**Glass mould swabbing robot**

**Who needs it**
- Glass container works still swab their blank moulds by hand, next to a hot, moving machine. They want a robot arm that sprays release oil into the closed moulds.
- Each is built to order for one machine, 40 a year.

**The machine it serves**
- Six sections at 533 mm pitch. The parking place is one pitch before the first.
- Two moulds a section, in line away from the operator, 140 mm apart. Openings are 25 mm.
- The robot stands on the machine's valve blocks, held by M12 bolts. These faces may be 5 mm out of level.
- The farther mould is 800 mm from the faces' centre line. Mould tops are 750 mm above them.

**What it must do**
- Take the nozzles 200 mm into the moulds, and lift them 50 mm clear.
- Spray cavity and neck ring: at most 0.5 ml a shot, within 1 s, in a cone of about 45 degrees.
- Reach any section from parking in 2.5 s.
- Treat all moulds every 15 minutes, day and night, with oil refilled weekly at most.
- Carry 5 kg on a tool face to ISO 9409-1-31.5-4-M5.

**Limits**
- 5.5 m along the machine. Parked, 550 mm behind the faces' centre line.
- 350 kg in all.
- 220 V single phase, 2 kW; air at 5 bar.
- 50 °C, oil mist, graphite and broken glass; arm sealed to IP67.
- ISO 10218: people walk nearby, and it must stop for them.
- Any motor or cable can be changed at the customer's.

**Cost and making**
- A premium product: uptime comes before price.
- We have a general machine and fabrication shop, with foundries, moulders, printers, finishers and drive suppliers within reach.

**Design reasoning**

**What the moulds ask of the arm**

The arm's upright axis, J1, stands 40 mm behind the centre line of the support faces. The farther lance hangs 342 mm beyond the wrist centre, so the wrist must stand 800 + 40 - 342 = 498 mm out. The nozzles end 307.5 mm below the wrist, and the arm's deck is 450 mm above the faces. For 200 mm of depth the wrist is then 407.5 mm above the deck, and for 50 mm of clearance 657.5 mm.

From a shoulder 75 mm forward and 330 mm up, those are spans of 430 and 535 mm. An upper arm of 300 mm and a forearm of 320 mm, offset by 75, stretch to 629 mm, so the elbow stays bent throughout. A 14 mm lance leaves 5.5 mm all round in a 25 mm opening.

**One arm that travels**

A fixed arm at mid-machine would need to reach 1333 mm sideways and 840 mm out, or 1575 mm. That is nearly twice the 840 mm needed here, and it would sweep the whole walkway. A straight slide that carries the lances 800 mm out stands about as far back when drawn in, and only 550 mm is free. A folding six-axis arm on a carriage fits: parked, it faces along the rail.

Travel is 6 x 533 = 3198 mm. The carriage plate is 1032 mm long, and each end needs 165 mm for overrun and shock absorber, so the rail is 4560 mm.

**A rail light enough for the valve blocks**

The beam is a 220 x 100 mm aluminium extrusion of about 87 kg. The same section in steel would add some 165 kg and break the 350 kg limit. It comes in two lengths of 2280 mm, each milled, drilled and tapped on its seats in one set-up. A dowelled splice plate joins them, and the one-piece guides and rack bridge the joint.

Six folded steel brackets, each boxed by two welded gussets, carry the beams. Their 12 mm set screws in a 6 mm foot give 6 mm of levelling before shimming. Four size 20 blocks stand 176 mm apart across and 675 mm along. The shoulder's peak of 204 N m adds about 204 / 0.176 = 1160 N to a pair of blocks, which is little for this size.

**Driving and stopping the carriage**

A 4 m ball screw of 32 mm whirls below 400 rpm, far too slow. A rack of module 2 has no such limit. At 2 m/s its 64 mm pinion turns at 597 rpm, and the motor, through 10:1, at 5970 of its 6500 rpm.

The 750 W motor gives 2.39 x 10 / 0.032 = 747 N, or 710 N after losses. With an estimated 115 kg moving, that is 6.2 m/s². The longest run takes 3.198 / 2 + 2 / 6.2 = 1.9 s. The 1700 N peak puts 54 N m on a gearbox rated at 38, so its supplier must confirm that as a short-time load.

A limit switch trips 20 mm beyond each end of travel. After 85 mm a shock absorber takes 230 J from the carriage and 1700 N x 0.05 m = 85 J from the drive. It is rated at 500 J.

**Torque at each joint**

All joints have servos with brakes and strain wave reducers, each with its own crossed roller bearing. At J2, J3 and J5 a ball bearing opposite shares the load.

- J1 carries no weight moment. Arm, tool and payload stretched out are about 7 kg m², so the 137 N m peak gives about 20 rad/s², and a quarter turn takes 0.6 s. Rated torque is 63 N m.
- J2: 5 kg at the stretched flange asks 5 x 9.81 x 0.709 = 35 N m. With links and spray tool the estimate is 86.5 N m, against 87 rated and 204 peak. In the moulds the wrist is a third closer to the shoulder, but at full stretch a margin of 0.5 N m on an estimate shows nothing. The load must be reckoned from weighed parts before release, and J2 needs a stronger drive if it is over.
- J3: the payload asks 20 N m, and the estimated total is 39 against 44.
- J2 and J3 are reckoned with 5 kg centred at the flange, besides the spray tool. Centred between the lances, 0.192 m farther out, it would ask 5 x 9.81 x 0.192 = 9.4 N m more and put both over their ratings at full stretch.
- J4 and J5: 5 kg in all, spray tool included, midway between the lances is 0.272 m from the wrist centre and asks 13.3 N m. They give 17.9 and 16. With the spray tool besides those 5 kg, J5 would be at its rating or just over.
- J6 gives 5.4 N m, which allows 5 kg to lie 110 mm off its axis.

J2's motor sits on the axis inside the shoulder barrel, and J6's in the wrist. The other four drive through belts, which leaves J1 and J4 hollow for cables.

**Castings for forty arms a year**

Base, turret, upper arm, elbow and forearm are sand cast in A356. Cut from solid, the turret alone would start as a 37 kg block, and die-casting tools wouldn't pay at 40 a year. Casting asks for walls of about 5 mm, 1.2 degrees of draft and 2.5 mm of stock on machined faces. Strength doesn't set the walls: J2's peak bends the upper arm's neck to about 4 MPa.

The side covers are investment cast with 2 mm walls. Brackets, hood, apron and guard are cut and folded sheet. Hubs, trunnions and the tool flange are turned.

**A measured dose, atomised at the tip**

Oil sprayed from a pressurised line would vary with viscosity and drip afterwards. Here an air-driven piston pump for each lance meters 0.45 ml in half a second, and a check valve right behind the nozzle shuts the oil in. Four slanted holes spin the air ahead of a 1.5 mm orifice. About 1.2 g/s of air meets 0.8 g/s of oil. The air runs on for 0.2 s to clear the tip.

Twelve moulds, two shots and 96 rounds a day use 12 x 2 x 0.45 x 96 = 1.04 litres. The 9 litre tank lasts 8.7 days.

Two dowels 34 mm apart locate the tool bar. Their 0.02 mm of play moves a nozzle by 0.02 / 34 x 277 = 0.16 mm when the bar is refitted. The single dowel at the flange is looser, at about 0.6 mm each way, so the bar is the piece to take off.

**Leads that twist and hoses that stretch**

Ten leads and two air hoses run through a closed chain with a 150 mm bend radius, ten times the thickest cable. In the arm the leads are clamped ahead of each pitch joint and then run free in a loop. At J2, 135 degrees over 390 mm is 346 degrees a metre, and at J1, the most, 170 over 480 mm is 354, within the cable's 360.

The spray hoses stay outside, where they can be changed quickly. Each carries its oil tube inside the air hose. They coil behind the hood: 1740 mm from dosing block to elbow, where the far ends of the ranges need 1500.

**Assembly and service**

Brackets are levelled first, then beams, guides, rack, carriage and drive follow. Base, turret, upper arm, elbow, forearm and wrist go on in that order. Then the harness is drawn, belts are tightened, covers closed and axes set at their zero marks.

Every motor has its own plug and screws. J1's is reached from under the base, so the arm must be lifted off; two dowels put it back in place. For J2's the shoulder must come apart. The J4 to J6 leads part at in-line connectors small enough to pass the hollow J4.

**Check against the brief**

- Depth and clearance: met, with the elbow bent at both. Opening: met, 5.5 mm all round.
- Parking to last section: met by calculation, 1.9 of 2.5 s.
- Payload: not yet shown at full stretch for 5 kg centred at the tool face, as J2's 86.5 of 87 N m is an estimate; missed if it hangs between the lances besides the spray tool.
- Dose and shot time: 0.45 of 0.5 ml and 0.7 of 1 s with the air's run-on, met by design. Cone angle, and its cover of cavity and neck ring: to be tested, with the swirl insert to change if they fall short.
- All moulds in 15 minutes: met; even at 20 s a section, six take 2 minutes. Refill: met, 8.7 days against 7.
- Length: met, 4.9 of 5.5 m with the carriage in its stops. Behind the centre line: met, 475 of 550 mm.
- Mass: estimated at 260 to 295 kg, to be weighed.
- Levelling: met, 6 mm for 5. M12 bolts and tool face: met, with 13.5 mm holes and four M5 on a 31.5 mm circle.
- Supply: 220 V suits. The motors' ratings add up to 2000 W before losses, so all at once they exceed 2 kW. The draw over a round must be worked out and the controller must cap it; the real draw is to be tested. Air: met, the nozzles use 4 of the 5 bar.
- Heat, broken glass and IP67: to be tested, once the suppliers confirm the drives' ratings at 50 °C. Gaskets, lip seals and sealant close the arm; cover strips and scrapers protect the guides.
- ISO 10218: to be assessed. The laser scanner must stop the drives, set the brakes and vent the air; the cabinet and vent valve for this aren't in the model yet.
- Service: met, with J1 and J2 the slow jobs. Uptime: open; the lives of reducers, belts and moving leads at 96 rounds a day must be worked out.
- 40 a year: suits these processes. Price: not costed.

Two more weak spots remain. The castings may be porous, above all the turret where its bridge meets the cable cheek, so the first ones are X-rayed. And joint ranges alone don't keep the lances off arm and rail; the controller must.

One question to the buyer before release: must the arm also carry 5 kg between the lances, besides the spray tool? If so, J2 needs 86.5 + 9.4 = 96 N m and J3 39 + 9.4 = 48 N m, plus what heavier drives add, so these two and J5 must first get stronger drives, and the upper arm a wider barrel for J2's, at more weight and cost. The model doesn't have these changes yet: it still shows the present drives and barrel.

design.py (build123d, millimetres) builds the pieces and their assembly, and ends with product, the parts list, where each made piece names the folder of its shop programs. Part 1 of 6:

FILE: design.py
"""Glass mould swabbing robot: a six-axis arm with two spray lances, on a carriage that runs along the forming machine."""

import functools
import math
from bisect import bisect
from collections import defaultdict
from contextlib import contextmanager
from itertools import accumulate
from typing import NamedTuple

from build123d import *


# ---------------------------------------------------------------- axes
# The rail runs along y and the moulds lie toward -x. In each link x points outward and y along its pitch axis.
DECK_Z = 450  # the robot plate's top, above the brackets' feet
SHOULDER_X, SHOULDER_Z = 75, 330
ARM_L = 300
ELBOW_OFFSET = 75
FOREARM_L = 320
WRIST_L = 80
POSE = {"J1": -90, "J2": -56, "J3": -11, "J4": 3, "J5": 62, "J6": -3}  # parked; 0 is the upper arm upright and the forearm level
LIMITS = {"J1": (-260, 80), "J2": (-60, 140), "J3": (-66, 122), "J4": (-190, 190), "J5": (-120, 120), "J6": (-360, 360)}  # J3 counts from the upper arm
SECTION_PITCH, SECTIONS = 533, 6
TRAVEL = SECTION_PITCH * SECTIONS  # from the parking place to the last section

DECK = Pos(0, 0, DECK_Z)
TURRET = DECK * Rot(0, 0, POSE["J1"])
ARM = TURRET * Pos(SHOULDER_X, 0, SHOULDER_Z) * Rot(0, POSE["J2"] - 90, 0)
ELBOW = ARM * Pos(ARM_L, 0, 0) * Rot(0, 90 - POSE["J3"], 0)
FOREARM = ELBOW * Pos(0, 0, ELBOW_OFFSET) * Rot(POSE["J4"], 0, 0)
WRIST = FOREARM * Pos(FOREARM_L, 0, 0) * Rot(0, POSE["J5"], 0)
TOOL = WRIST * Pos(WRIST_L, 0, 0) * Rot(POSE["J6"], 0, 0)

# The way that a feature's or a piece's own +z points
PX, NX, PY, NY, PZ, NZ = Rot(0, 90, 0), Rot(0, -90, 0), Rot(-90, 0, 0), Rot(90, 0, 0), Rot(0, 0, 0), Rot(180, 0, 0)
STANDING = (Align.CENTER, Align.CENTER, Align.MIN)

# ---------------------------------------------------------------- shop standards
PITCH = {3: 0.5, 4: 0.7, 5: 0.8, 6: 1, 8: 1.25, 10: 1.5}
CLEAR = {3: 3.4, 4: 4.5, 5: 5.5, 6: 6.6, 8: 9, 10: 11}
CAP_HEAD = {3: (5.5, 3, 2.5), 4: (7, 4, 3), 5: (8.5, 5, 4), 6: (10, 6, 5), 8: (13, 8, 6), 10: (16, 10, 8)}  # ISO 4762: across, high, key
BUTTON_HEAD = {3: (5.7, 1.65, 2), 4: (7.6, 2.2, 2.5), 5: (9.5, 2.75, 3), 6: (10.5, 3.3, 4)}  # ISO 7380
LOCK_WASHERS = {5: (5.3, 9, 1), 6: (6.4, 10, 1), 8: (8.4, 13, 1.2)}  # ribbed on both faces, under screws that clamp less than their diameter: bore, across, thick
G18, G18_PITCH = 9.73, 0.907  # pipe thread G1/8
FIT = 0.04  # off a pilot's diameter
RING_PRESS, JOURNAL_FIT = 0.02, 0.03  # a ball bearing's outer ring turns with its link and is pressed in; the journal slides into the inner one
DOWEL_PLAY = 0.02  # in the piece that comes off a dowel
CORD, CORD_GROOVE = 1.5, (2.2, 1.2)  # O-rings; their grooves' width and depth
CLINCH = {4: (5.4, 7.9), 5: (6.4, 8.7)}  # clinch nuts: hole, across
LEAD_IN = 0.5
DRAFT = 1.2  # on cast walls
SLOPE = math.tan(math.radians(DRAFT))
WALL = 5  # of the castings
STOCK = 2.5  # on a casting's machined faces
GASKET_T, GASKET_GAP = 1, 0.8  # free and squeezed


# ---------------------------------------------------------------- modelling aids
class Holes(NamedTuple):
    """Like holes, each at a place whose z points out of the metal. kind: drill, tap, ream, mill, or seat (H7, with a lead-in)."""
    what: str
    kind: str
    spots: list
    d: float
    depth: float
    through: bool = False
    head: tuple = ()  # counterbore: across, deep
    cored: float = 0  # what is open already
    pitch: float = 0  # of a fine or pipe thread


def for_screws(what, spots, m, depth, head=()):
    return Holes(what, "drill", spots, CLEAR[m], depth, True, head)


def zero_marks(*spots):
    """Witness marks. Those on the two sides of a joint line up at its zero, where its encoder's turn count is set."""
    return Holes("zero marks", "drill", list(spots), 2, 1)


def ring(at, circle, count, start=0):
    return [at * Rot(0, 0, start + 360 * k / count) * Pos(circle / 2, 0, 0) for k in range(count)]


def grid(at, xs, ys):
    return [at * Pos(x, y, 0) for x in xs for y in ys]


def both(size):
    return (-size, size)


def revolved(points):
    """The solid that the half section (radius, z) makes about z."""
    return Solid.revolve(Face(Wire.make_polygon([(r, 0, z) for r, z in points])), 360, Axis.Z)


def rod(at, d, z0, z1):
    return at * Pos(0, 0, min(z0, z1)) * Solid.make_cylinder(d / 2, abs(z1 - z0))


def block(xs, ys, zs):
    return Solid.make_box(*(abs(b - a) for a, b in (xs, ys, zs)), Plane((min(xs), min(ys), min(zs))))


def hole_tool(h):
    r, floor = h.d / 2, -h.depth - 0.5 * h.through
    top = [(0, 0.5), (r, 0.5)]
    if h.head:
        top = [(0, 0.5), (h.head[0] / 2, 0.5), (h.head[0] / 2, -h.head[1]), (r, -h.head[1])]
    if h.kind == "seat":
        top = [(0, 0.5), (r + LEAD_IN, 0.5), (r + LEAD_IN, 0), (r, -LEAD_IN)]
    if h.kind == "tap" and not h.through:  # the tap drill goes three pitches deeper
        p = h.pitch or PITCH[h.d]
        return revolved([*top, (r, floor), (r - p / 2, floor), (r - p / 2, floor - 3 * p), (0, floor - 3 * p)])
    return revolved([*top, (r, floor), (0, floor)])


def cut(table):
    for h in table.values():
        tool = hole_tool(h)
        add([at * tool for at in h.spots], mode=Mode.SUBTRACT)


def normal_between(a, b):
    """Which way the side of a hull looks that runs from disc a to disc b."""
    return math.atan2(b[1] - a[1], b[0] - a[0]) - math.acos((a[2] - b[2]) / math.dist(a[:2], b[:2]))


def hull(discs, grow=0):
    """The outline stretched round discs (x, y, radius), listed anticlockwise."""
    discs = [(x, y, r + grow) for x, y, r in discs]
    after = discs[1:] + discs[:1]
    turns = list(map(normal_between, discs, after))

    def on(disc, turn):
        return disc[0] + disc[2] * math.cos(turn), disc[1] + disc[2] * math.sin(turn), 0

    edges = []
    for disc, then, a, b in zip(discs, after, turns[-1:] + turns, turns):
        edges += [Edge.make_three_point_arc(on(disc, a), on(disc, a + (b - a) % math.tau / 2), on(disc, b)), Edge.make_line(on(disc, b), on(then, b))]
    return Face(Wire(edges))


def oblong(xs, ys, r):
    """The discs of a rectangle with round corners."""
    return [(xs[1] - r, ys[0] + r, r), (xs[1] - r, ys[1] - r, r), (xs[0] + r, ys[1] - r, r), (xs[0] + r, ys[0] + r, r)]


def prism(discs, z0, z1, grow=0, taper=0, edge=0):
    """A hull drawn up from z0 to z1, with draft and a rounded top edge."""
    face, rise = Pos(0, 0, z0) * hull(discs, grow), (0, 0, z1 - z0)
    solid = Solid.extrude_taper(face, rise, taper) if taper else Solid.extrude(face, rise)
    return solid.fillet(edge, solid.faces().sort_by(Axis.Z)[-1].edges()) if edge else solid


def slab(discs, y0, y1, **how):
    """The same for a side view (x, z, radius), drawn from y0 to y1."""
    if y1 > y0:
        return PY * prism([(x, -z, r) for x, z, r in discs[::-1]], y0, y1, **how)
    return NY * prism(discs, -y0, -y1, **how)


def on_rim(discs, inset, near):
    """Screw places (x, z, outward angle) that lie inset from a hull's edge, next to the given points."""
    edge, found = hull(discs, -inset).outer_wire(), []
    outer = hull(discs).outer_wire()
    for x, z in near:
        spot = edge.distance_to_with_closest_points(Vector(x, z))[1]
        way = outer.distance_to_with_closest_points(spot)[1] - spot
        found.append((round(spot.X, 1), round(spot.Y, 1), math.degrees(math.atan2(way.Y, way.X))))
    return found


def on_edge(discs, near, y):
    """The place on a hull's edge next to (x, z), looking outward."""
    (x, z, angle), = on_rim(discs, 1, [near])
    return Pos(x, y, z) * Rot(0, 90 - angle, 0) * Pos(0, 0, 1)


def on_side(y, spots):
    """Places on a link's side face at y, looking outward."""
    return [Pos(x, y, z) * (PY if y > 0 else NY) for x, z, *_ in spots]


def rim_bosses(spots, y0, y1, d):
    """Bosses along y that run out into the wall."""
    out = [[(x, z, d / 2), (x + d * math.cos(math.radians(a)), z + d * math.sin(math.radians(a)), d / 2 + 3)] for x, z, a in spots]
    return [slab(discs, y0, y1) for discs in out]


def wedge(y):
    """What lies within +-y at the parting z = 0, and narrows from there by the draft."""
    far = 150
    return Solid.extrude(Face(Wire.make_polygon([(-500, s * (y - abs(z) * SLOPE), z) for s, z in ((1, 0), (1, far), (-1, far), (-1, 0), (-1, -far), (1, -far))])), (1000, 0, 0))


def fork_gap(rows, x1):
    """The gap of a fork, open toward x1, through rows (z, x of its root, half width, corner radius)."""
    return Solid.make_loft([Pos(0, 0, z) * hull(oblong((x, x1), both(half), r)).outer_wire() for z, x, half, r in rows], ruled=True)


def section(x, half_y, half_z, n):
    """A full, round-cornered outline across x, which leans in from z = 0 by twice the draft. n: 2 an ellipse, 6 nearly square."""
    edges = []
    for high in (half_z, -half_z):
        lean = 2 * SLOPE * half_z
        turns = [k * math.pi / 400 for k in range(401)]
        rise = [abs(math.sin(t)) ** (2 / n) if 0 < k < 400 else 0 for k, t in enumerate(turns)]
        fine = [Vector(x, (half_y - lean * r) * math.copysign(abs(math.cos(t)) ** (2 / n), math.cos(t)), high * r) for t, r in zip(turns, rise)]
        run = [0, *accumulate((b - a).length for a, b in zip(fine, fine[1:]))]
        spots = [(bisect(run, s := run[-1] * k / 16) - 1, s) for k in range(1, 16)]
        points = [fine[0], *(fine[i] + (fine[i + 1] - fine[i]) * ((s - run[i]) / (run[i + 1] - run[i])) for i, s in spots), fine[-1]]
        ways = [Vector(0, -lean, way * high).normalized() * (run[-1] / 16) for way in (1, -1)]
        edges.append(Edge.make_spline(points, ways, parameters=list(range(17)), scale=False))
    return Wire(edges)


def inside_corners(part):
    """Its edges where two faces meet in a hollow corner."""
    normals = defaultdict(list)
    for face in part.faces():
        for edge in face.edges():
            normals[edge].append(face.normal_at(edge @ 0.5))
    return [edge for edge, n in normals.items() if n[0].get_angle(n[-1]) > 12 and part.is_inside(edge @ 0.5 + (n[0] - n[-1]).normalized() * 0.2)]


def broken(points, size=LEAD_IN):
    """A turned half section, listed anticlockwise, with its square outside corners chamfered."""
    out = []
    for a, b, c in zip(points[-1:] + points, points, points[1:] + points[:1]):
        u, v = Vector(*b) - Vector(*a), Vector(*c) - Vector(*b)
        if b[0] > 0 and u.normalized().cross(v.normalized()).Z > 0.99 and min(u.length, v.length) > 2.5 * size:
            out += [tuple(Vector(*b) + w)[:2] for w in (u.normalized() * -size, v.normalized() * size)]
        else:
            out.append(b)
    return out


def turned(profile, table=None):
    with BuildPart() as part:
        with BuildSketch(Plane.XZ):
            Polygon(*profile, align=None)
        revolve(axis=Axis.Z)
        cut(table or {})
    return part.part


class Flange(NamedTuple):
    """It stands on the edge from start to end, to the left of it. Its face is drawn along the edge and outward from the bend."""
    start: tuple
    end: tuple
    angle: float
    face: Face


class Sheet(NamedTuple):
    """A laser-cut piece: its flat face on z = 0, the flanges that fold up from it, and the holes that are drilled afterwards."""
    t: float
    face: Face
    flanges: tuple = ()
    r: float = 0
    holes: dict = {}


def flat(outline, *openings):
    """A face less its openings: faces, or round holes (x, y, d)."""
    with BuildSketch() as sketch:
        add(outline)
        for o in openings:
            if isinstance(o, tuple):
                with Locations(o[:2]):
                    Circle(o[2] / 2, mode=Mode.SUBTRACT)
            else:
                add(o, mode=Mode.SUBTRACT)
    return sketch.sketch.face()


def outline(*points, r=0):
    with BuildSketch() as sketch:
        Polygon(*points, align=None)
        if r:
            fillet(sketch.vertices(), r)
    face = sketch.sketch.face()
    return face if face.normal_at().Z > 0 else -face


def panel(xs, ys):
    return outline((xs[0], ys[0]), (xs[1], ys[0]), (xs[1], ys[1]), (xs[0], ys[1]))


def disc(d):
    return Face(Wire.make_circle(d / 2))


def slot(x, y, play, d):
    return hull([(x - play, y, d / 2), (x + play, y, d / 2)])


def edge_frame(f):
    return Plane((*f.start, 0), x_dir=(f.end[0] - f.start[0], f.end[1] - f.start[1], 0), z_dir=(0, 0, 1)).location


def flange_frame(sheet, f):
    centre = sheet.t + sheet.r
    return edge_frame(f) * Pos(0, 0, centre) * Rot(f.angle, 0, 0) * Pos(0, 0, -centre)


def folded(sheet):
    with BuildPart() as part:
        extrude(sheet.face, sheet.t, dir=(0, 0, 1))
        for f in sheet.flanges:
            cross_section = Plane.XZ * panel((0, math.dist(f.start, f.end)), (0, sheet.t))
            add(edge_frame(f) * Solid.revolve(cross_section, f.angle, Axis((0, 0, sheet.t + sheet.r), (1, 0, 0))))
            add(flange_frame(sheet, f) * Solid.extrude(f.face, (0, 0, sheet.t)))
        cut(sheet.holes)
    return part.part


# ---------------------------------------------------------------- bought units, all hidden by the covers
class Reducer(NamedTuple):
    """A strain wave unit with its own crossed roller bearing and seals. Its flange seats on z = 0; the output looks up."""
    name: str
    ratio: int
    od: float
    flange: float
    circle: float
    count: int
    m: int
    body: float
    depth: float
    top: float
    out_z: float
    out_d: float
    out_circle: float
    out_count: int
    out_m: int
    recess: float
    in_z: float
    in_d: float
    in_circle: float
    in_count: int
    bore: float
    grams: tuple


SIZE_25 = Reducer("strain wave reducer, size 25 with 29 mm hollow shaft, 80:1, 63 N m", 80, 115, 9, 102, 12, 4, 90, 27.5, 17.5, 21, 76, 57, 12, 4, 44, 33.5, 42, 35.5, 6, 29, (1570, 250, 230))
STRONG_25 = SIZE_25._replace(name="strain wave reducer, size 25 high torque, with 29 mm hollow shaft and motor pilot, 100:1, 87 N m", ratio=100)
SIZE_20 = Reducer("strain wave reducer, size 20 high torque, with 21 mm hollow shaft, 100:1, 52 N m", 100, 95, 8, 84, 12, 3, 74, 25.5, 15.5, 19, 62, 46, 8, 4, 34, 31.5, 34, 27.5, 6, 21, (1000, 170, 160))
SIZE_17 = Reducer("strain wave reducer, size 17 with 19 mm hollow shaft, 80:1, 22 N m", 80, 84, 7, 74, 12, 3, 64, 28.5, 16.5, 20, 54, 40, 12, 3, 31, 35.5, 32, 25.5, 6, 19, (720, 125, 155))
FLAT_17 = Reducer("strain wave reducer, size 17 flat, 80:1, 16 N m", 80, 68, 6, 61, 8, 3, 53, 3, 13, 19, 44, 31, 8, 3, 22, 4, 20, 13, 4, 6, (260, 100, 30))
GEARHEAD_14 = Reducer("strain wave reducer, size 14 gearhead for a 40 mm servo, 50:1, 5.4 N m", 50, 70, 5, 63, 8, 3, 56, 14, 11, 14, 54, 47, 6, 3, 24, 11, 18, 0, 0, 8, (260, 110, 25))
RECESS_DEPTH, OUTPUT_L, OUTPUT_THREAD = 3, 10, 7
BACK_PILOT, BACK_CIRCLE = 64, 78  # on the J2 reducer, for its motor adapter


class Servo(NamedTuple):
    """An AC servo with brake and absolute encoder. Its flange seats on z = 0, the shaft looks up, the socket looks along x."""
    name: str
    side: float
    corners: float
    pilot: float
    circle: float
    m: int
    shaft: float
    shaft_l: float
    key: float
    stator: float
    brake: float
    encoder: float
    socket_z: float
    grams: tuple


def servo_name(watts, torque, side):
    return f"AC servo motor {watts} W, 200 V, {torque} N m, 6500 rpm, flange {side}, with 24 V spring brake, absolute encoder and sealed locking plug"


SERVO_750 = Servo(servo_name(750, 2.39, 80), 80, 106, 70, 90, 6, 19, 35, 6, 85, 40, 22, 105, (1500, 650, 650, 120))
SERVO_400 = Servo(servo_name(400, 1.27, 60), 60, 82, 50, 70, 5, 14, 30, 5, 68, 26, 16, 81, (780, 330, 330, 70))
SERVO_400_FLAT = Servo(servo_name(400, 1.27, 70), 70, 88, 60, 78, 5, 14, 30, 5, 44, 20, 12, 30, (800, 340, 330, 70))
SERVO_200 = Servo(servo_name(200, 0.64, 60), 60, 82, 50, 70, 5, 14, 25, 5, 48, 26, 16, 61, (500, 220, 330, 70))
SERVO_100 = Servo(servo_name(100, 0.32, 40), 40, 54, 30, 46, 4, 8, 25, 3, 46, 24, 14, 58, (240, 80, 150, 40))
SERVO_50 = Servo(servo_name(50, 0.16, 40), 40, 54, 30, 46, 4, 8, 20, 3, 34, 24, 14, 42, (170, 60, 150, 40))
SERVO_FLANGE, SERVO_PILOT_L, SOCKET_H, SOCKET_Y = 6, 2.5, 3, 4.5
PLUG_H, LOW_PLUG_H, LOW_PLUG_L = 8, 5.5, 14  # the flat motor's plug is angled, and passes the J2 reducer's bore with it


def servo_screws(s, at=PZ):
    return ring(at, s.circle, 4, 45)


def keyway(d, key, z0, z1, play=0.0):
    """A parallel key to DIN 6885 on a shaft of d, or with play its way in the hub."""
    # The key is a loose piece that comes with its shaft, and is drawn as one with it
    return block((0, d / 2 + 0.4 * key + 6 * play), both(key / 2 + play), (z0, z1))


def reducer_holes(r):
    housing = {"flange": for_screws("flange screws", ring(Pos(0, 0, r.flange), r.circle, r.count), r.m, r.flange)}
    back = Pos(0, 0, -r.depth) * NZ
    if r is STRONG_25:
        housing |= {"pilot": Holes("adapter pilot", "mill", [back], BACK_PILOT, 2.5), "back": Holes("adapter screws", "tap", ring(back, BACK_CIRCLE, 4), 4, 8)}
    if r is GEARHEAD_14:
        housing |= {"pilot": Holes("motor pilot", "mill", [back], SERVO_50.pilot, 3), "back": Holes("motor screws", "tap", servo_screws(SERVO_50, back), SERVO_50.m, 7)}
    output = {"screws": Holes("output screws", "tap", ring(Pos(0, 0, r.out_z), r.out_circle, r.out_count), r.out_m, OUTPUT_THREAD)}
    shaft = {"screws": Holes("pulley screws", "tap", ring(Pos(0, 0, -r.in_z) * NZ, r.in_circle, r.in_count), 3, 6.5)} if r.in_count else {}
    return housing, output, shaft


def make_reducer_housing(r):
    inner, seat, floor = r.in_d / 2 + 0.05, r.out_d / 2 + 0.05, r.out_z - OUTPUT_L - 0.05
    return turned([(inner, -r.depth), (r.body / 2 - FIT / 2, -r.depth), (r.body / 2 - FIT / 2, 0), (r.od / 2, 0), (r.od / 2, r.flange), (r.body / 2 - FIT / 2, r.flange),
                   (r.body / 2 - FIT / 2, r.top), (seat, r.top), (seat, floor), (inner, floor)], reducer_holes(r)[0])


def make_reducer_output(r):
    inner, low, step = r.bore / 2 + 2.55, r.out_z - OUTPUT_L, r.out_z - RECESS_DEPTH
    return turned([(inner, low), ((r.out_d - FIT) / 2, low), ((r.out_d - FIT) / 2, r.out_z), (r.recess / 2, r.out_z), (r.recess / 2, step), (inner, step)], reducer_holes(r)[1])


def make_reducer_input(r):
    step, top = r.out_z - OUTPUT_L - 0.2, r.out_z - RECESS_DEPTH - 1
    with BuildPart() as shaft:
        add(revolved([(r.bore / 2, -r.in_z), ((r.in_d - FIT) / 2, -r.in_z), ((r.in_d - FIT) / 2, step), (r.bore / 2 + 2.5, step), (r.bore / 2 + 2.5, top), (r.bore / 2, top)]))
        cut(reducer_holes(r)[2])
        if r is GEARHEAD_14:
            add(keyway(r.bore, SERVO_50.key, -r.in_z, top, FIT / 2), mode=Mode.SUBTRACT)
    return shaft.part


def servo_section(s):
    """Square, with the corners relieved so that a key reaches the flange screws."""
    with BuildSketch() as sketch:
        Rectangle(s.side, s.side)
        for at in servo_screws(s):
            relief = CAP_HEAD[s.m][0] / 2 + 0.5
            add(at * hull([(0, 0, relief), (20, 0, relief + 13)]), mode=Mode.SUBTRACT)
    return sketch.sketch


def socket_at(s):
    return Pos(s.side / 2 + SOCKET_H, 0, -s.socket_z) * PX


def plug_nose(play):
    """Its rib lets it in one way only."""
    low = 1 - SOCKET_H + play
    return [block(both(3.5 - play), both(7.5 - play), (low, 0)), block((0, 5 - play), (2 + play, 5 - play), (low, 0))]


def add_socket(s):
    """One keyed socket for power, brake and encoder."""
    add(socket_at(s) * block(both(6), both(2 * SOCKET_Y), (-SOCKET_H, 0)))
    add([socket_at(s) * part for part in plug_nose(0)], mode=Mode.SUBTRACT)


def make_servo_plug(s):
    back, high = (LOW_PLUG_L, LOW_PLUG_H) if s is SERVO_400_FLAT else (6, PLUG_H)
    with BuildPart() as plug:
        add([socket_at(s) * part for part in (prism(oblong((-6, back), both(2 * SOCKET_Y), 1.5), 0, high), *plug_nose(0.05))])
    return plug.part


def make_servo_stator(s):
    with BuildPart() as stator:
        with BuildSketch():
            Rectangle(s.side, s.side)
            Circle(s.corners / 2, mode=Mode.INTERSECT)
        extrude(amount=-SERVO_FLANGE)
        extrude(servo_section(s), s.stator, dir=(0, 0, -1))
        Cylinder((s.pilot - FIT) / 2, SERVO_PILOT_L, align=STANDING)
        add([rod(PZ, s.shaft + 0.02, -s.stator, SERVO_PILOT_L), rod(PZ, s.side / 2 + 1, 8 - s.stator, -10)], mode=Mode.SUBTRACT)
        cut({"flange": for_screws("flange screws", servo_screws(s), s.m, SERVO_FLANGE)})
        if s.socket_z < s.stator:
            add_socket(s)
    return stator.part


def make_servo_rotor(s):
    with BuildPart() as rotor:
        add([rod(PZ, s.shaft - FIT, -s.stator - s.brake - 5, s.shaft_l), rod(PZ, s.side / 2, 8.1 - s.stator, -10.1)])
        add(keyway(s.shaft, s.key, 6, s.shaft_l - 2))
    return rotor.part


def make_servo_brake(s):
    with BuildPart() as brake:
        extrude(Pos(0, 0, -s.stator) * servo_section(s), s.brake, dir=(0, 0, -1))
        add(rod(PZ, s.shaft + 0.02, -s.stator - s.brake, -s.stator), mode=Mode.SUBTRACT)
        if s.socket_z > s.stator:
            add_socket(s)
    return brake.part


def make_servo_encoder(s):
    top, r = -s.stator - s.brake, min(0.42 * s.side, 20 + (s.side > 70) * 10)
    return turned([(0, top - s.encoder), (r - 3, top - s.encoder), (r, top - s.encoder + 3), (r, top), (s.shaft / 2 + 0.5, top), (s.shaft / 2 + 0.5, top - 6), (0, top - 6)])


class Belt(NamedTuple):
    """An HTD 3M stage between two like pulleys. z = 0 is the reducer's input face; the motor lies along x."""
    reducer: Reducer
    servo: Servo
    teeth: int
    length: int
    width: int
    face: float
    way: int  # 1: the motor's body lies beyond the belt; -1: beside the reducer

    @property
    def centres(self):
        return (self.length - self.teeth * BELT_PITCH) / 2

    @property
    def radius(self):
        return self.teeth * BELT_PITCH / math.tau

    @property
    def rim(self):
        return round(self.radius - 0.38, 2)  # over the teeth


BELT_PITCH, GROOVE_W, GROOVE_DEPTH = 3, 2, 1.28
BELTS = {"J1": Belt(SIZE_25, SERVO_400, 50, 255, 9, 10, 1), "J3": Belt(SIZE_20, SERVO_200, 44, 447, 9, 10, -1),
         "J4": Belt(SIZE_17, SERVO_100, 40, 210, 6, 7.5, 1), "J5": Belt(FLAT_17, SERVO_100, 30, 339, 6, 7.5, -1)}
PULLEY_HUB, PULLEY_RIM, SET_SCREW_L = 7, 1, 5


def grooves(b):
    """Where the pulleys' grooves end, the first at the top."""
    return ring(PZ, 2 * (b.rim - GROOVE_DEPTH + GROOVE_W / 2), b.teeth, 90)


def groove_tools(b, z0, z1):
    tool = prism([(0, 0, GROOVE_W / 2), (GROOVE_W, 0, GROOVE_W / 2)], z0, z1)
    return [at * tool for at in grooves(b)]


def make_belt(b):
    def on_loop(s, out):  # s along the pitch line, anticlockwise from the top of the driven pulley
        half = b.length / 2
        far, s = divmod(s % b.length, half)
        turn = min(s / b.radius, math.pi)
        x, y = -(b.radius + out) * math.sin(turn) + max(s - math.pi * b.radius, 0), (b.radius + out) * math.cos(turn)
        return (b.centres - x, -y) if far else (x, y)

    tooth = [(-0.95, -0.38), (-0.5, -1.4), (0.5, -1.4), (0.95, -0.38)]
    with BuildPart() as belt:
        with BuildSketch(Plane.XY.offset((b.face - b.width) / 2)):
            add(hull([(0, 0, b.radius + 0.8), (b.centres, 0, b.radius + 0.8)]))
            Polygon(*[on_loop(k * BELT_PITCH + s, out) for k in range(b.length // BELT_PITCH) for s, out in tooth], align=None, mode=Mode.SUBTRACT)
        extrude(amount=b.width)
    return belt.part


def motor_pulley_screw(b):
    """The mouth of its set screw's thread; the pulley's teeth start at z = 0 and its hub hangs below. The key takes the torque, the screw only keeps it in line."""
    return Pos(0, b.servo.shaft / 2 + SET_SCREW_L, -PULLEY_RIM - PULLEY_HUB / 2) * PY


def make_motor_pulley(b):
    hub, rim, bore = b.servo.shaft / 2 + SET_SCREW_L, b.rim + 1.5, b.servo.shaft / 2
    low = -PULLEY_RIM - PULLEY_HUB
    with BuildPart() as pulley:
        add(revolved([(bore, low), (hub, low), (hub, -PULLEY_RIM), (rim, -PULLEY_RIM), (rim, 0), (b.rim, 0), (b.rim, b.face), (rim, b.face), (rim, b.face + PULLEY_RIM), (bore, b.face + PULLEY_RIM)]))
        add(groove_tools(b, 0, b.face), mode=Mode.SUBTRACT)
        add([rod(motor_pulley_screw(b), 4, -7, 1), keyway(b.servo.shaft, b.servo.key, low, b.face + PULLEY_RIM, FIT / 2)], mode=Mode.SUBTRACT)
    return pulley.part


def hex_key(z, across, depth):
    with BuildSketch(Plane.XY.offset(z)) as sketch:
        RegularPolygon(across / 2, 6, major_radius=False)
    return Solid.extrude(sketch.sketch.face(), (0, 0, -depth))


def make_screw(m, length, button=False):
    across, high, key = (BUTTON_HEAD if button else CAP_HEAD)[m]
    head = [(across / 2, 0.15 * high), (0.45 * across, 0.45 * high), (0.36 * across, 0.75 * high), (0.62 * key, high)] if button else [(across / 2, 0.9 * high), (0.45 * across, high)]
    with BuildPart() as screw:
        add(revolved([(0, -length), (0.4 * m, -length), (m / 2, 0.1 * m - length), (m / 2, 0), (across / 2, 0), *head, (0, high)]))
        add(hex_key(high, key, 0.55 * high), mode=Mode.SUBTRACT)
    return screw.part


def make_set_screw(m, length):
    with BuildPart() as screw:
        add(revolved([(0, -length), (0.41 * m, -length), (m / 2, 0.09 * m - length), (m / 2, 0), (0, 0)]))
        add(hex_key(0, m / 2, 0.39 * length), mode=Mode.SUBTRACT)
    return screw.part


def make_dowel(d, length):
    return turned(broken([(0, 0), (d / 2, 0), (d / 2, length), (0, length)], d / 10))


def make_o_ring(bore):
    with BuildPart() as o_ring:
        Torus((bore + CORD) / 2, CORD / 2)
    return o_ring.part


def make_ring(inner, outer, width):
    """A washer, spacer or standoff."""
    return turned([(inner / 2, 0), (outer / 2, 0), (outer / 2, width), (inner / 2, width)])


def make_nut(thread, across, high):
    with BuildPart() as nut:
        add(hex_key(high, across, high))
        Hole(thread / 2)
    return nut.part


def make_clinch_nut(m):
    hole, across = CLINCH[m]
    return turned([(m / 2, -0.9), (hole / 2, -0.9), (hole / 2, 0), (across / 2, 0), (across / 2, 2), (m / 2, 2)])


RIVET_NUT_D, RIVET_NUT_HEAD, RIVET_NUT_L, RIVET_NUT_THREAD = 7, 1, 10, 5.5


def make_rivet_nut():  # as set, without the collar that folds up behind the wall
    r, neck = RIVET_NUT_D / 2, RIVET_NUT_THREAD - RIVET_NUT_L
    return turned([(2.5, -RIVET_NUT_L), (r, -RIVET_NUT_L), (r, 0), (5, 0), (5, RIVET_NUT_HEAD), (2.8, RIVET_NUT_HEAD), (2.8, neck), (2.5, neck)])


SERRATED_T, TERMINAL_T, TERMINAL_L, TERMINAL_Z = 1.2, 0.8, 17.8, 2


def make_ring_terminal():
    barrel = Pos(0, 0, TERMINAL_Z) * PX
    with BuildPart() as terminal:
        add([rod(PZ, 9.5, 0, TERMINAL_T), block((0, 9), both(1.5), (0, TERMINAL_T)), rod(barrel, 4.9, 7.3, TERMINAL_L)])
        add([rod(PZ, 5.3, 0, TERMINAL_T), rod(barrel, 3.1, TERMINAL_L - 5, TERMINAL_L)], mode=Mode.SUBTRACT)
    return terminal.part


def make_race(bearing, outer):
    """One ring of a sealed ball bearing (bore, outside, width); the outer one with its balls and seals, which run in the inner one's track."""
    bore, across, width = bearing
    a, b = bore / 2 + 1.5, across / 2 - 1.5
    track = [(a, 0.4), (a, width / 2 - 1.2), (a - 0.6, width / 2 - 0.6), (a - 0.6, width / 2 + 0.6), (a, width / 2 + 1.2), (a, width - 0.4)]
    if outer:
        return turned([(b, 0.4), (b, 0), (across / 2, 0), (across / 2, width), (b, width), (b, width - 0.4), *[(r + 0.05, z) for r, z in track[::-1]]])
    return turned([(bore / 2, 0), (a, 0), *track[1:-1], (a, width), (bore / 2, width)])


def make_lip_seal(bore, across, width):
    lip, case = bore / 2 - 0.1, across / 2
    eighths = [(case - 1.5, 0), (case, 0), (case, 8), (lip + 1, 8), (lip, 6.5), (lip + 0.8, 5), (lip, 2), (lip + 1, 0.8), (lip + 2.5, 1.5), (lip + 2.5, 6), (case - 1.5, 6)]
    return turned([(r, z * width / 8) for r, z in eighths])


# ---------------------------------------------------------------- trunnions: the hollow pivots opposite the J2, J3 and J5 reducers
class Trunnion(NamedTuple):
    """Its flange seats on z = 0, on the fork's cheek; the journal hangs below."""
    flange: float
    flange_t: float
    circle: float
    count: int
    m: int
    body: float
    body_l: float
    seal: tuple
    bearing: tuple
    bore: float


SEAL, WRIST_SEAL = (55, 68, 8), (37, 47, 4)
BIG_TRUNNION = Trunnion(88, 4, 79, 6, 4, 70, 10, SEAL, (50, 65, 7), 42)
WRIST_TRUNNION = Trunnion(63, 3, 56, 4, 3, 49, 6, WRIST_SEAL, (35, 44, 5), 28)
LINK_GAP = 2
END_FLOAT = 0.5  # between a journal's shoulder and its bearing: the reducer opposite locates the link


def trunnion_profile(t):
    bearing = -t.body_l - LINK_GAP - t.seal[2]
    shoulder, end = bearing + END_FLOAT, bearing - t.bearing[2]
    journal, land, body = (t.bearing[0] - JOURNAL_FIT) / 2, t.seal[0] / 2, (t.body - FIT) / 2
    return broken([(t.bore / 2, end), (journal, end), (journal, shoulder), (land, shoulder), (land, -t.body_l), (body, -t.body_l), (body, 0), (t.flange / 2, 0), (t.flange / 2, t.flange_t), (t.bore / 2, t.flange_t)], 0.3)


def trunnion_holes(t):
    face = Pos(0, 0, t.flange_t)
    return {"screws": for_screws("flange screws", ring(face, t.circle, t.count, 180 / t.count), t.m, t.flange_t),
            "jacks": Holes("jacking threads", "tap", ring(face, t.circle, 2), t.m, t.flange_t, True)}


def make_trunnion(t):
    return turned(trunnion_profile(t), trunnion_holes(t))


def trunnion_seat(t, at):
    """In a fork's cheek; at lies on the flange's seat."""
    return {"trunnion face": Holes("trunnion's face", "mill", [at * Pos(0, 0, STOCK)], t.flange + 1, STOCK, cored=t.body - 2 * STOCK),
            "trunnion bore": Holes("trunnion's bore", "seat", [at], t.body, t.body_l, True, cored=t.body - 2 * STOCK),
            "trunnion screws": Holes("trunnion's screws", "tap", ring(at, t.circle, t.count, 180 / t.count), t.m, t.body_l, True)}


BEARING_LIP, BEARING_BOSS_L = 60, 19


def bearing_seat(t, at, core=0):
    """In the link that turns on a trunnion; at lies on its face."""
    return {"seal": Holes("lip seal's seat", "seat", [at], *t.seal[1:], cored=core),
            "bearing": Holes("ball bearing's seat", "seat", [at * Pos(0, 0, -t.seal[2])], t.bearing[1] - RING_PRESS, t.bearing[2], cored=core)}


def big_bearing_seat(at):
    core, floor = BEARING_LIP - 2 * STOCK, SEAL[2] + BIG_TRUNNION.bearing[2]
    return bearing_seat(BIG_TRUNNION, at, core) | {"lip": Holes("bore behind the bearing", "mill", [at * Pos(0, 0, -floor)], BEARING_LIP, BEARING_BOSS_L - floor, True, cored=core)}


# ---------------------------------------------------------------- the arm's harness: its slack loops, and what holds it ahead of each
class Loop(NamedTuple):
    """A spiral under a side cover, which winds and unwinds as its joint turns. It lies on z = 0 of at, comes in along x, and dives down the joint's axis."""
    at: Location
    r: float
    bend: float  # of its inner turn and of the dive


CLAMP_HALF, CLAMP_Y, CLAMP_H, CLAMP_GRIP, HARNESS_W, HARNESS_H = 5, 14, 17, 14, 19, 13
CLAMP_HOLES = for_screws("screws to the turret", grid(Pos(0, 0, CLAMP_H), [0], both(CLAMP_Y)), 3, CLAMP_H, (6.2, CLAMP_H - CLAMP_GRIP))


def saddle(half, high):
    return prism(oblong(both(CLAMP_HALF), both(half + CLAMP_HALF), 3), 0, high)


def make_harness_clamp():  # it squeezes the leads in their rubber wrap, which isn't drawn
    with BuildPart() as clamp:
        add(saddle(CLAMP_Y, CLAMP_H))
        add(PX * prism(oblong((-HARNESS_H, 5), both(HARNESS_W / 2), 2), *both(CLAMP_HALF)), mode=Mode.SUBTRACT)
        cut({"screws": CLAMP_HOLES})
    return clamp.part


# The leads of J4, J5 and J6 part at six slim connectors under the cable cover. A half passes the J4 sleeve's 15 mm beside the three other leads.
# z = 0 is where the halves meet, with the plug above
INLINE_D, INLINE_WAIST, INLINE_NOSE, INLINE_NOSE_L, INLINE_SOCKET_L, INLINE_PLUG_L, INLINE_PITCH = 9.5, 8, 7, 7, 26, 30, 13
HOLDER_Y, HOLDER_H, HOLDER_PLAY = 24, 22, 0.1
HOLDER_HOLES = for_screws("screws to the upper arm", grid(Pos(0, 0, HOLDER_H), [0], both(HOLDER_Y)), 3, HOLDER_H, (6.2, HOLDER_H - CLAMP_GRIP))


def inline_at(lane, side):
    """In the holder, whose slots take the sockets' waists. side 1: encoder, on the floor; -1: power and brake, on top of it."""
    return Pos(-INLINE_SOCKET_L / 2, lane * INLINE_PITCH, INLINE_D * (1 - side / 2)) * NX


def inline_nose(play):
    # Each of the six has its key at another angle, so that they can't be crossed; one angle is drawn
    return [rod(PZ, INLINE_NOSE - 2 * play, play - INLINE_NOSE_L, 0), block((0, INLINE_NOSE / 2 + 0.6 - play), both(0.6 - play), (play - INLINE_NOSE_L, 0))]


def make_lead_socket():
    r, waist, (low, high) = INLINE_D / 2, INLINE_WAIST / 2, [z - INLINE_SOCKET_L / 2 for z in both(CLAMP_HALF + HOLDER_PLAY)]
    with BuildPart() as socket:
        add(revolved([(0, -INLINE_SOCKET_L), (r - 1.5, -INLINE_SOCKET_L), (r, 3 - INLINE_SOCKET_L), (r, low), (waist, low), (waist, high), (r, high), (r, 0), (0, 0)]))
        add(inline_nose(0), mode=Mode.SUBTRACT)
    return socket.part


def make_lead_plug():
    r = INLINE_D / 2
    with BuildPart() as plug:
        add([revolved([(0, 0), (r, 0), (r, INLINE_PLUG_L - 8), (r - 1.5, INLINE_PLUG_L), (0, INLINE_PLUG_L)]), *inline_nose(0.05)])
    return plug.part


def make_connector_holder():
    r = INLINE_WAIST / 2 + HOLDER_PLAY
    with BuildPart() as holder:
        add(saddle(HOLDER_Y, HOLDER_H))
        add([inline_at(lane, -1) * prism([(0, 0, r), (-HOLDER_H, 0, r)], -INLINE_SOCKET_L, 0) for lane in (-1, 0, 1)], mode=Mode.SUBTRACT)
        cut({"screws": HOLDER_HOLES})
    return holder.part


CLIP_D, CLIP_W, CLIP_T, CLIP_BEND, CLIP_HOLE, CLIP_X, CLIP_END, CLIP_GAP = 8, 10, 1.2, 1, 4.4, 12, 17, 0.2


def make_p_clip():
    """Its lower leg lies on z = 0, and the leads run along y."""
    r, bend = (CLIP_D + CLIP_T) / 2, CLIP_BEND + CLIP_T / 2
    centre, upper = r + CLIP_T / 2, 1.5 * CLIP_T + CLIP_GAP
    fall = math.degrees(math.asin((centre - upper - bend) / (r + bend)))
    x = (r + bend) * math.cos(math.radians(fall))
    with BuildPart() as band:
        with BuildLine(Plane.XZ) as path:
            Line((CLIP_END, CLIP_T / 2), (0, CLIP_T / 2))
            CenterArc((0, centre), r, -90, -270 - fall)
            CenterArc((x, upper + bend), bend, 180 - fall, 90 + fall)
            Line((x, upper), (CLIP_END, upper))
        with BuildSketch(Plane((CLIP_END, 0, CLIP_T / 2), x_dir=(0, 1, 0), z_dir=(-1, 0, 0))):
            Rectangle(CLIP_W, CLIP_T)
        sweep(path=path.line)
        add(rod(Pos(CLIP_X, 0), CLIP_HOLE, 0, CLIP_D), mode=Mode.SUBTRACT)
        fillet(band.edges().filter_by(Axis.Z).group_by(Axis.X)[-1], 0.4 * CLIP_W)
    return band.part


# ---------------------------------------------------------------- belt stages: driven pulleys and motor plates
PULLEY_WEB, PULLEY_PILOT_L = 3.5, 0.8
TENSION = 1.5  # a motor plate slides so far each way


def pulley_profile(b):
    r, collar = b.reducer, b.rim + 1.2
    dish = r.in_circle / 2 + 3.3
    return [(r.bore / 2, 0), (r.in_d / 2, 0), (r.in_d / 2, -PULLEY_PILOT_L), (collar, -PULLEY_PILOT_L), (collar, 0), (b.rim, 0), (b.rim, b.face), (dish, b.face), (dish, PULLEY_WEB), (r.bore / 2, PULLEY_WEB)]


def pulley_holes(b):
    return {"screws": for_screws("screws to the reducer's input", ring(Pos(0, 0, PULLEY_WEB), b.reducer.in_circle, b.reducer.in_count), 3, PULLEY_WEB)}


def make_pulley(b):
    with BuildPart() as pulley:
        add(revolved(pulley_profile(b)))
        add(groove_tools(b, 0, b.face + 1), mode=Mode.SUBTRACT)
        cut(pulley_holes(b))
    return pulley.part


# About the motor's axis, with x along the belt and away from the reducer: outline, slots, thickness
MOTOR_PLATES = {"J1": (oblong(both(30), both(46), 12), [(x, y) for x in both(11) for y in both(39)], 6),
                "J3": (oblong(both(31), both(44), 12), [(x, y) for x in both(17) for y in both(38)], 6),
                "J4": ([(16, -16, 5), (16, 16, 5), (-14, 35, 6), (-33, 35, 6), (-33, -35, 6), (-14, -35, 6)], [(x, y) for x in (-15, -31) for y in both(34)], 4),
                "J5": (oblong(both(22), both(35), 6), [(x, y) for x in both(12) for y in both(29)], 4)}
CABLE_NOTCH = oblong((-60, -28), both(18), 8)  # in the J4 plate


def motor_plate(joint):
    s, (shape, slots, t) = BELTS[joint].servo, MOTOR_PLATES[joint]
    openings = [(0, 0, s.pilot + 0.3), *(slot(x, y, TENSION, CLEAR[4]) for x, y in slots)] + [hull(CABLE_NOTCH)] * (joint == "J4")
    return Sheet(t, flat(hull(shape), *openings), holes={"motor": Holes("motor's screws", "tap", servo_screws(s, Pos(0, 0, t)), s.m, t, True)})


def make_motor_plate(joint):
    return folded(motor_plate(joint))


def belt_frames(joint, reducer_at):
    """The places of the driven pulley with the belt, of the motor with its plate, and of the motor's pulley."""
    b = BELTS[joint]
    belt = reducer_at * Pos(0, 0, -b.reducer.in_z) * NZ
    pulley = belt * Pos(b.centres, 0, 0) * (Pos(0, 0, b.face) * NZ if b.way > 0 else PZ)
    in_mesh = Rot(0, 0, b.length // BELT_PITCH % 2 * 180 / b.teeth)
    return belt, pulley * Pos(0, 0, b.face - b.servo.shaft_l), pulley * in_mesh


def plate_spots(joint, motor_at):
    """The mouths of the threads that hold a motor plate."""
    _, slots, t = MOTOR_PLATES[joint]
    return [motor_at * Pos(x, y, t) * NZ if BELTS[joint].way > 0 else motor_at * Pos(x, y, 0) for x, y in slots]


def sleeve_profile(r, length):
    """An acetal tube that keeps the cables off a reducer's spinning bore. Its collar lies in the output's recess."""
    outer, inner, collar = r.bore / 2 - 0.75, r.bore / 2 - 2, r.recess / 2 - 0.15
    return broken([(inner, -length), (outer, -length), (outer, -RECESS_DEPTH), (collar, -RECESS_DEPTH), (collar, -0.1), (inner, -0.1)], 0.3)


SLEEVES = {"J1": sleeve_profile(SIZE_25, 68), "J4": sleeve_profile(SIZE_17, 66)}


def make_cable_sleeve(joint):
    return turned(SLEEVES[joint])


# ---------------------------------------------------------------- base, about the J1 axis on the robot plate
FOOT, FOOT_T = oblong((-94, 149), both(112), 10), 16
FOOT_BOLTS = ((-77, 132), both(96))
FOOT_RELIEFS, RELIEF_H = [oblong((-52, 112), ys, 11) for ys in ((100, 134), (-134, -100))], 5  # the hollows between the pads
BASE_R, BASE_H, BASE_STEP = 90, 150, 1  # it steps in above the battery cover
BASE_BOX, BASE_BOX_H = oblong((-34, 96), both(94), 8), 101
BASE_BACK, BASE_BACK_H = oblong((20, 96), both(69), 8), 133
BASE_SIDE_Y, BASE_BACK_X = -90, 91  # the machined faces for battery cover and connector plate
NECK_R, NECK_RING = 62, 11  # inside the turret's skirt
J1_OUT_Z = 196
J1_SEAT_Z = J1_OUT_Z - SIZE_25.out_z
J1_AT = Pos(0, 0, J1_SEAT_Z)
J1_BELT, J1_MOTOR, J1_PULLEY = belt_frames("J1", J1_AT)
J1_LUG_Z, LUG_T = J1_MOTOR.position.Z + MOTOR_PLATES["J1"][2], 10
BATTERY_AT = Pos(27, BASE_SIDE_Y, 59) * NY
BATTERY_COVER, BATTERY_WINDOW, BATTERY_SCREWS = oblong(both(53), both(39), 4), oblong(both(40), both(27), 6), (both(46), both(32))
CONNECTOR_AT = Pos(BASE_BACK_X, 0, 70) * PX * Rot(0, 0, 90)  # x along the rail, y up
CONNECTOR_SCREWS = (both(52), (-38, 42))
CONNECTOR_WINDOW = oblong(both(59), both(21), 8)  # the harness comes wired to the connector plate, and is drawn in here, plugs first
FOOT_DOWELS, LOCATING_D = [(FOOT_BOLTS[0][1], -60), (FOOT_BOLTS[0][0], 70)], 8  # they place base and robot plate on the carriage
DOWEL_SLOT_W, DOWEL_SLIDE = LOCATING_D + FIT, 0.5  # base and carriage take the first in a hole and the second in a slot that points at it
DOWEL_SLOT = [(*tuple(Vector(FOOT_DOWELS[1]) + (Vector(FOOT_DOWELS[0]) - Vector(FOOT_DOWELS[1])).normalized() * way)[:2], DOWEL_SLOT_W / 2) for way in both(DOWEL_SLIDE)]


class Connector(NamedTuple):
    """A flange socket on the base with its plug. Power and encoders have different shells, so that they can't be crossed."""
    name: str
    y: float
    shell: float
    screws: float
    length: float
    cable: float

    @property
    def holes(self):
        return for_screws("flange screws", grid(Pos(0, 0, SOCKET_FLANGE), both(self.screws), both(self.screws)), 3, SOCKET_FLANGE)


POWER = Connector("circular connector, shell 38, 37 poles 500 V 13 A, earth first, sealed flange socket and locking plug", 38, 38, 19, 62, 15)
SIGNAL = Connector("circular connector, shell 26, 32 poles 250 V 7.5 A, sealed flange socket and locking plug", -45, 26, 14, 62, 10)
SOCKET_FLANGE, SOCKET_BACK = 3, 6
BASE_EARTH = Pos(FOOT_BOLTS[0][1], 0, FOOT_T - 2)  # under the hood

BASE_HOLES = {
    "reducer": Holes("J1 reducer's bore", "seat", [J1_AT], SIZE_25.body, NECK_RING, True, cored=SIZE_25.body - 2 * STOCK),
    "flange": Holes("J1 reducer's screws", "tap", ring(J1_AT, SIZE_25.circle, SIZE_25.count), SIZE_25.m, NECK_RING, True),
    "bolt faces": Holes("faces for the bolts", "mill", grid(Pos(0, 0, FOOT_T), *FOOT_BOLTS), 22, 2),
    "bolts": for_screws("foot bolts", grid(Pos(0, 0, FOOT_T - 2), *FOOT_BOLTS), 10, FOOT_T - 2),
    "earth face": Holes("face for the earth terminal", "mill", [BASE_EARTH * Pos(x, 0, 2) for x in (0, 11)], 22, 2),
    "earth": Holes("earth screw", "tap", [BASE_EARTH], 5, 8),
    "spare": Holes("spare fixing beside the hood", "tap", [Pos(82, 55, BASE_BACK_H)], 5, 8, True),
    "plate": Holes("J1 motor plate's screws", "tap", plate_spots("J1", J1_MOTOR), 4, LUG_T, True),
    "battery": Holes("battery cover's screws", "tap", grid(BATTERY_AT, *BATTERY_SCREWS), 4, 7, True),
    "dowel": Holes("first dowel", "ream", [Pos(*FOOT_DOWELS[0]) * NZ], LOCATING_D + DOWEL_PLAY, FOOT_T, True),
    "marks": zero_marks(Pos(0, (BASE_H - 5 + STOCK) * SLOPE - BASE_R, BASE_H - 5) * NY),
    "connector": Holes("connector plate's screws", "tap", grid(CONNECTOR_AT, *CONNECTOR_SCREWS), 4, 7, True)}


@functools.cache
def base_outside():
    low = -STOCK
    with BuildPart() as outside:
        add(prism(FOOT, low, FOOT_T, taper=DRAFT, edge=2))
        add(prism(BASE_BOX, low, BASE_BOX_H, taper=DRAFT, edge=3))
        add(prism(BASE_BACK, low, BASE_BACK_H, taper=DRAFT, edge=3))
        top = BASE_R - (BASE_H - low) * SLOPE
        add(revolved([(0, low), (BASE_R, low), (top, BASE_H), (NECK_R + 4, BASE_H), (NECK_R + 0.6, BASE_H + 3), (NECK_R, J1_SEAT_Z + STOCK), (0, J1_SEAT_Z + STOCK)]))
        fillet(inside_corners(outside.part), WALL)
        step = BASE_R + BASE_STEP - (BASE_BOX_H + WALL - low) * SLOPE
        add(revolved([(0, low), (BASE_R + BASE_STEP, low), (step, BASE_BOX_H + WALL), (step - 2 * BASE_STEP, BASE_BOX_H + WALL + 2 * BASE_STEP), (0, BASE_BOX_H + WALL + 2 * BASE_STEP)]))
    return outside.part

@functools.cache
def base_room():  # the hollow for the J1 drive and the battery
    low, roof, bore = -STOCK - 1, BASE_H - WALL, SIZE_25.body / 2 - STOCK
    with BuildPart() as room:
        add(revolved([(0, low), (BASE_R - WALL, low), (BASE_R - WALL - roof * SLOPE, roof - 2), (BASE_R - WALL - 5, roof), (NECK_R - WALL, roof), (NECK_R - WALL - 1, J1_SEAT_Z - NECK_RING),
                      (bore, J1_SEAT_Z - NECK_RING), (bore, J1_SEAT_Z + STOCK + 1), (0, J1_SEAT_Z + STOCK + 1)]))
        add(prism(oblong((-27, BASE_BACK_X - 6), both(-BASE_SIDE_Y - 6), 4), low, BASE_BOX_H - WALL, edge=3))
        add(prism(oblong((27, BASE_BACK_X - 6), both(61), 4), low, BASE_BACK_H - WALL, edge=3))
        for side in both(1):  # lugs for the motor plate
            add(prism(oblong((33, 69), sorted((side * 32, side * 85)), 4), J1_LUG_Z - STOCK, J1_LUG_Z + LUG_T), mode=Mode.SUBTRACT)
    return room.part


LUG_FACE_X, LUG_FACE_Y, LUG_FACE_R = (10, 81), 49, 10


def make_base():
    with BuildPart() as base:
        add(base_outside())
        add(base_room(), mode=Mode.SUBTRACT)
        add([block(both(200), both(200), (-10, 0)), block(both(100), both(100), (J1_SEAT_Z, J1_SEAT_Z + 10))], mode=Mode.SUBTRACT)
        add([prism(relief, -1, RELIEF_H) for relief in FOOT_RELIEFS], mode=Mode.SUBTRACT)
        add([block((-50, 110), (-110, BASE_SIDE_Y), (FOOT_T + 2, 110)), block((BASE_BACK_X, 110), both(110), (FOOT_T + 2, 140))], mode=Mode.SUBTRACT)
        add(prism(oblong(LUG_FACE_X, both(LUG_FACE_Y), LUG_FACE_R), J1_LUG_Z - STOCK - 1, J1_LUG_Z), mode=Mode.SUBTRACT)
        add([BATTERY_AT * prism(BATTERY_WINDOW, -8, 1), CONNECTOR_AT * prism(CONNECTOR_WINDOW, -8, 1)], mode=Mode.SUBTRACT)
        add(prism(DOWEL_SLOT, -1, FOOT_T + 0.5), mode=Mode.SUBTRACT)
        cut(BASE_HOLES)
    return base.part


BATTERY_COVER_T, BATTERY_POSTS, STANDOFF_D = 2, (both(33), both(20)), 4.2


def battery_face():
    return hull(BATTERY_COVER), [(x, y, CLEAR[4]) for x in BATTERY_SCREWS[0] for y in BATTERY_SCREWS[1]]


def battery_cover():
    shape, screws = battery_face()
    return Sheet(BATTERY_COVER_T, flat(shape, *screws), holes={"posts": Holes("clinch standoffs", "ream", grid(Pos(0, 0, BATTERY_COVER_T), *BATTERY_POSTS), STANDOFF_D, BATTERY_COVER_T, True)})


def make_battery_cover():
    return folded(battery_cover())


def battery_gasket():
    shape, screws = battery_face()
    return Sheet(GASKET_T, flat(shape, hull(BATTERY_WINDOW), *screws))


def make_battery_gasket():
    return folded(battery_gasket())


HOOD_T, HOOD_HALF, HOOD_TOP_Z, HOOD_LOW_Z = 1.5, 68, 135, 20
HOOD_SCREWS = ([112], both(46))
PLATE_T, PLATE_HALF = 3, 65


def connector_screws():
    return [(x, y, CLEAR[4]) for x in CONNECTOR_SCREWS[0] for y in CONNECTOR_SCREWS[1]]


def connector_plate():
    """It carries the two sockets, and on its top flange the hood."""
    bend = 2 * PLATE_T
    top = HOOD_TOP_Z - HOOD_T - bend - CONNECTOR_AT.position.Z
    reach = HOOD_SCREWS[0][0] - BASE_BACK_X - GASKET_GAP - bend
    face = flat(panel(both(PLATE_HALF), (-46, top)), *connector_screws(), *[(c.y, 0, c.shell + 0.5) for c in (POWER, SIGNAL)])
    holes = {"sockets": Holes("sockets' screws", "tap", [Pos(c.y, 0, PLATE_T - SOCKET_FLANGE) * at for c in (POWER, SIGNAL) for at in c.holes.spots], 3, PLATE_T, True),
             "hood": Holes("clinch nuts for the hood", "drill", [Pos(x, top + bend, bend + reach) * PY for x in HOOD_SCREWS[1]], CLINCH[5][0], PLATE_T, True)}
    return Sheet(PLATE_T, face, (Flange((-PLATE_HALF, top), (PLATE_HALF, top), 90, panel((0, 2 * PLATE_HALF), (0, reach + 10))),), PLATE_T, holes)


def make_connector_plate():
    return folded(connector_plate())


def connector_gasket():
    return Sheet(GASKET_T, flat(hull(oblong(both(PLATE_HALF), (-46, 50), 3)), *connector_screws(), hull(oblong(both(PLATE_HALF - 3), both(POWER.screws + 4), 3))))


def make_connector_gasket():
    return folded(connector_gasket())


# ---------------------------------------------------------------- turret, about the J1 axis on the robot plate
SKIRT_R, SKIRT_Z, CONE_R, CONE_Z = 89, 152, 63, 216
FORK_Y, DRIVE_CHEEK_Y, CABLE_CHEEK_Y = 87, 131, -116
CHEEK = [(SHOULDER_X, SHOULDER_Z, 64), (-29, 244, 15), (-20, 200, 12), (74, 199, 11)]
BRIDGE_TOP = 241
BRIDGE = [(62, BRIDGE_TOP - 6, 6), (-33, BRIDGE_TOP - 10, 10), (-19, 201, 11), (48, 198, 8), (60, 208, 8)]
TURRET_FLOOR, CABLE_HOLE = 8, 28  # on the J1 output
CAP_D, CAP_T, HUB_D, HUB_FLANGE_T, HUB_CIRCLE = 93, 2, 68, 10, 80
HUB_SEAT_Y = DRIVE_CHEEK_Y - CAP_T - HUB_FLANGE_T
LID_D, LID_CIRCLE, LID_T, LID_HOLE = 84, 76, 2, 68  # over the J1 output's screws
CHEEK_SCREWS = on_rim(CHEEK, 5, [(132, 330), (104, 256), (72, 196), (-24, 200), (-10, 296), (62, 386)])
HARNESS_Z = 220  # in the bridge
CHEEK_SLANT = 56
J2_TRUNNION_AT = Pos(SHOULDER_X, -FORK_Y - BIG_TRUNNION.body_l, SHOULDER_Z) * NY * Rot(0, 0, CHEEK_SLANT)
J2_LOOP = Loop(Pos(SHOULDER_X, CABLE_CHEEK_Y, SHOULDER_Z) * NY * Rot(0, 0, CHEEK_SLANT), 42, 21)
CLAMP_AT = J2_LOOP.at * Pos(-75, -J2_LOOP.r, -HARNESS_H / 2)  # on a rib in the cable cheek
HUB_AT = Pos(SHOULDER_X, HUB_SEAT_Y, SHOULDER_Z) * PY * Rot(0, 0, 12)
LID_AT, LID_RING = Pos(0, 0, BRIDGE_TOP - LID_T), 6
J1_BOSS_Z = J1_OUT_Z - 2

TURRET_HOLES = {
    "boss": Holes("face round the J1 pilot", "mill", [Pos(0, 0, J1_BOSS_Z - STOCK) * NZ], 96, STOCK),
    "pilot": Holes("J1 output's pilot", "seat", [Pos(0, 0, J1_BOSS_Z) * NZ], SIZE_25.out_d, 2),
    "cables": Holes("cable hole", "mill", [Pos(0, 0, J1_OUT_Z) * NZ], CABLE_HOLE, TURRET_FLOOR + STOCK, True),
    "output": for_screws("J1 output's screws", ring(Pos(0, 0, J1_OUT_Z) * NZ, SIZE_25.out_circle, SIZE_25.out_count), 4, TURRET_FLOOR + STOCK),
    "lid face": Holes("lid's face", "mill", [LID_AT * Pos(0, 0, LID_T)], LID_D + 1, LID_T, cored=LID_HOLE),
    "heads": Holes("face for the J1 screws' heads", "mill", [Pos(0, 0, J1_OUT_Z + TURRET_FLOOR + STOCK)], LID_HOLE - 2, STOCK, cored=CABLE_HOLE),
    "lid": Holes("lid's screws", "tap", ring(LID_AT, LID_CIRCLE, 4, 45), 3, LID_RING, True),
    "cap": Holes("recess for hub and cap", "mill", [HUB_AT * Pos(0, 0, CAP_T + HUB_FLANGE_T)], CAP_D + 1, CAP_T + HUB_FLANGE_T, cored=HUB_D - 2 * STOCK),
    "hub": Holes("hub's bore", "seat", [HUB_AT], HUB_D, HUB_SEAT_Y - FORK_Y, True, cored=HUB_D - 2 * STOCK),
    "hub screws": Holes("hub's screws", "tap", ring(HUB_AT, HUB_CIRCLE, 8, 22.5), 5, 11),
    **trunnion_seat(BIG_TRUNNION, J2_TRUNNION_AT),
    "cover": Holes("cover's screws", "tap", on_side(CABLE_CHEEK_Y, CHEEK_SCREWS), 4, 9),
    "clamp": Holes("harness clamp's screws", "tap", grid(CLAMP_AT, [0], both(CLAMP_Y)), 3, 7),
    "marks": zero_marks(Pos(0, -SKIRT_R, SKIRT_Z + 3) * NY, Pos(SHOULDER_X + CHEEK[0][2], FORK_Y + 4, SHOULDER_Z) * PX)}


def turret_cone():
    return revolved([(0, SKIRT_Z - STOCK), (SKIRT_R, SKIRT_Z - STOCK), (SKIRT_R, SKIRT_Z + 6), (CONE_R, CONE_Z), (0, CONE_Z)])


def bridge_blends():
    """Where its top and its front run into the cheeks."""
    with BuildPart() as blends:
        add([slab(BRIDGE, -FORK_Y, FORK_Y), *[slab(BRIDGE, y, 2 * y, grow=2 * WALL) for y in both(FORK_Y)]])
        fillet(inside_corners(blends.part), WALL)
        add(slab(CHEEK, -FORK_Y, FORK_Y, grow=-3), mode=Mode.INTERSECT)
    return blends.part


@functools.cache
def turret_middle():
    with BuildPart() as middle:
        add([turret_cone(), slab(BRIDGE, -FORK_Y, FORK_Y)])
        fillet(inside_corners(middle.part), WALL)
        add(bridge_blends())
    return middle.part


def turret_cheeks():
    return [slab(CHEEK, FORK_Y, DRIVE_CHEEK_Y, taper=DRAFT, edge=8), slab(CHEEK, -FORK_Y, CABLE_CHEEK_Y - STOCK, taper=DRAFT)]


def skirt_room():  # over the base's neck
    low, roof = SKIRT_Z - STOCK - 1, J1_OUT_Z + 2
    with BuildPart() as room:
        add(revolved([(0, low), (SKIRT_R - WALL, low), (SKIRT_R - WALL, SKIRT_Z + 5), (67, roof - 3), (63, roof), (50, roof), (45, J1_BOSS_Z - STOCK), (0, J1_BOSS_Z - STOCK)]))
        add(revolved([(42, roof + 8), (50, roof - 1), (65, roof - 3), (CONE_R - 4, CONE_Z - WALL), (42, CONE_Z - WALL)]) & block((-70, -34), both(70), (0, CONE_Z)))  # behind the bridge
    return room.part
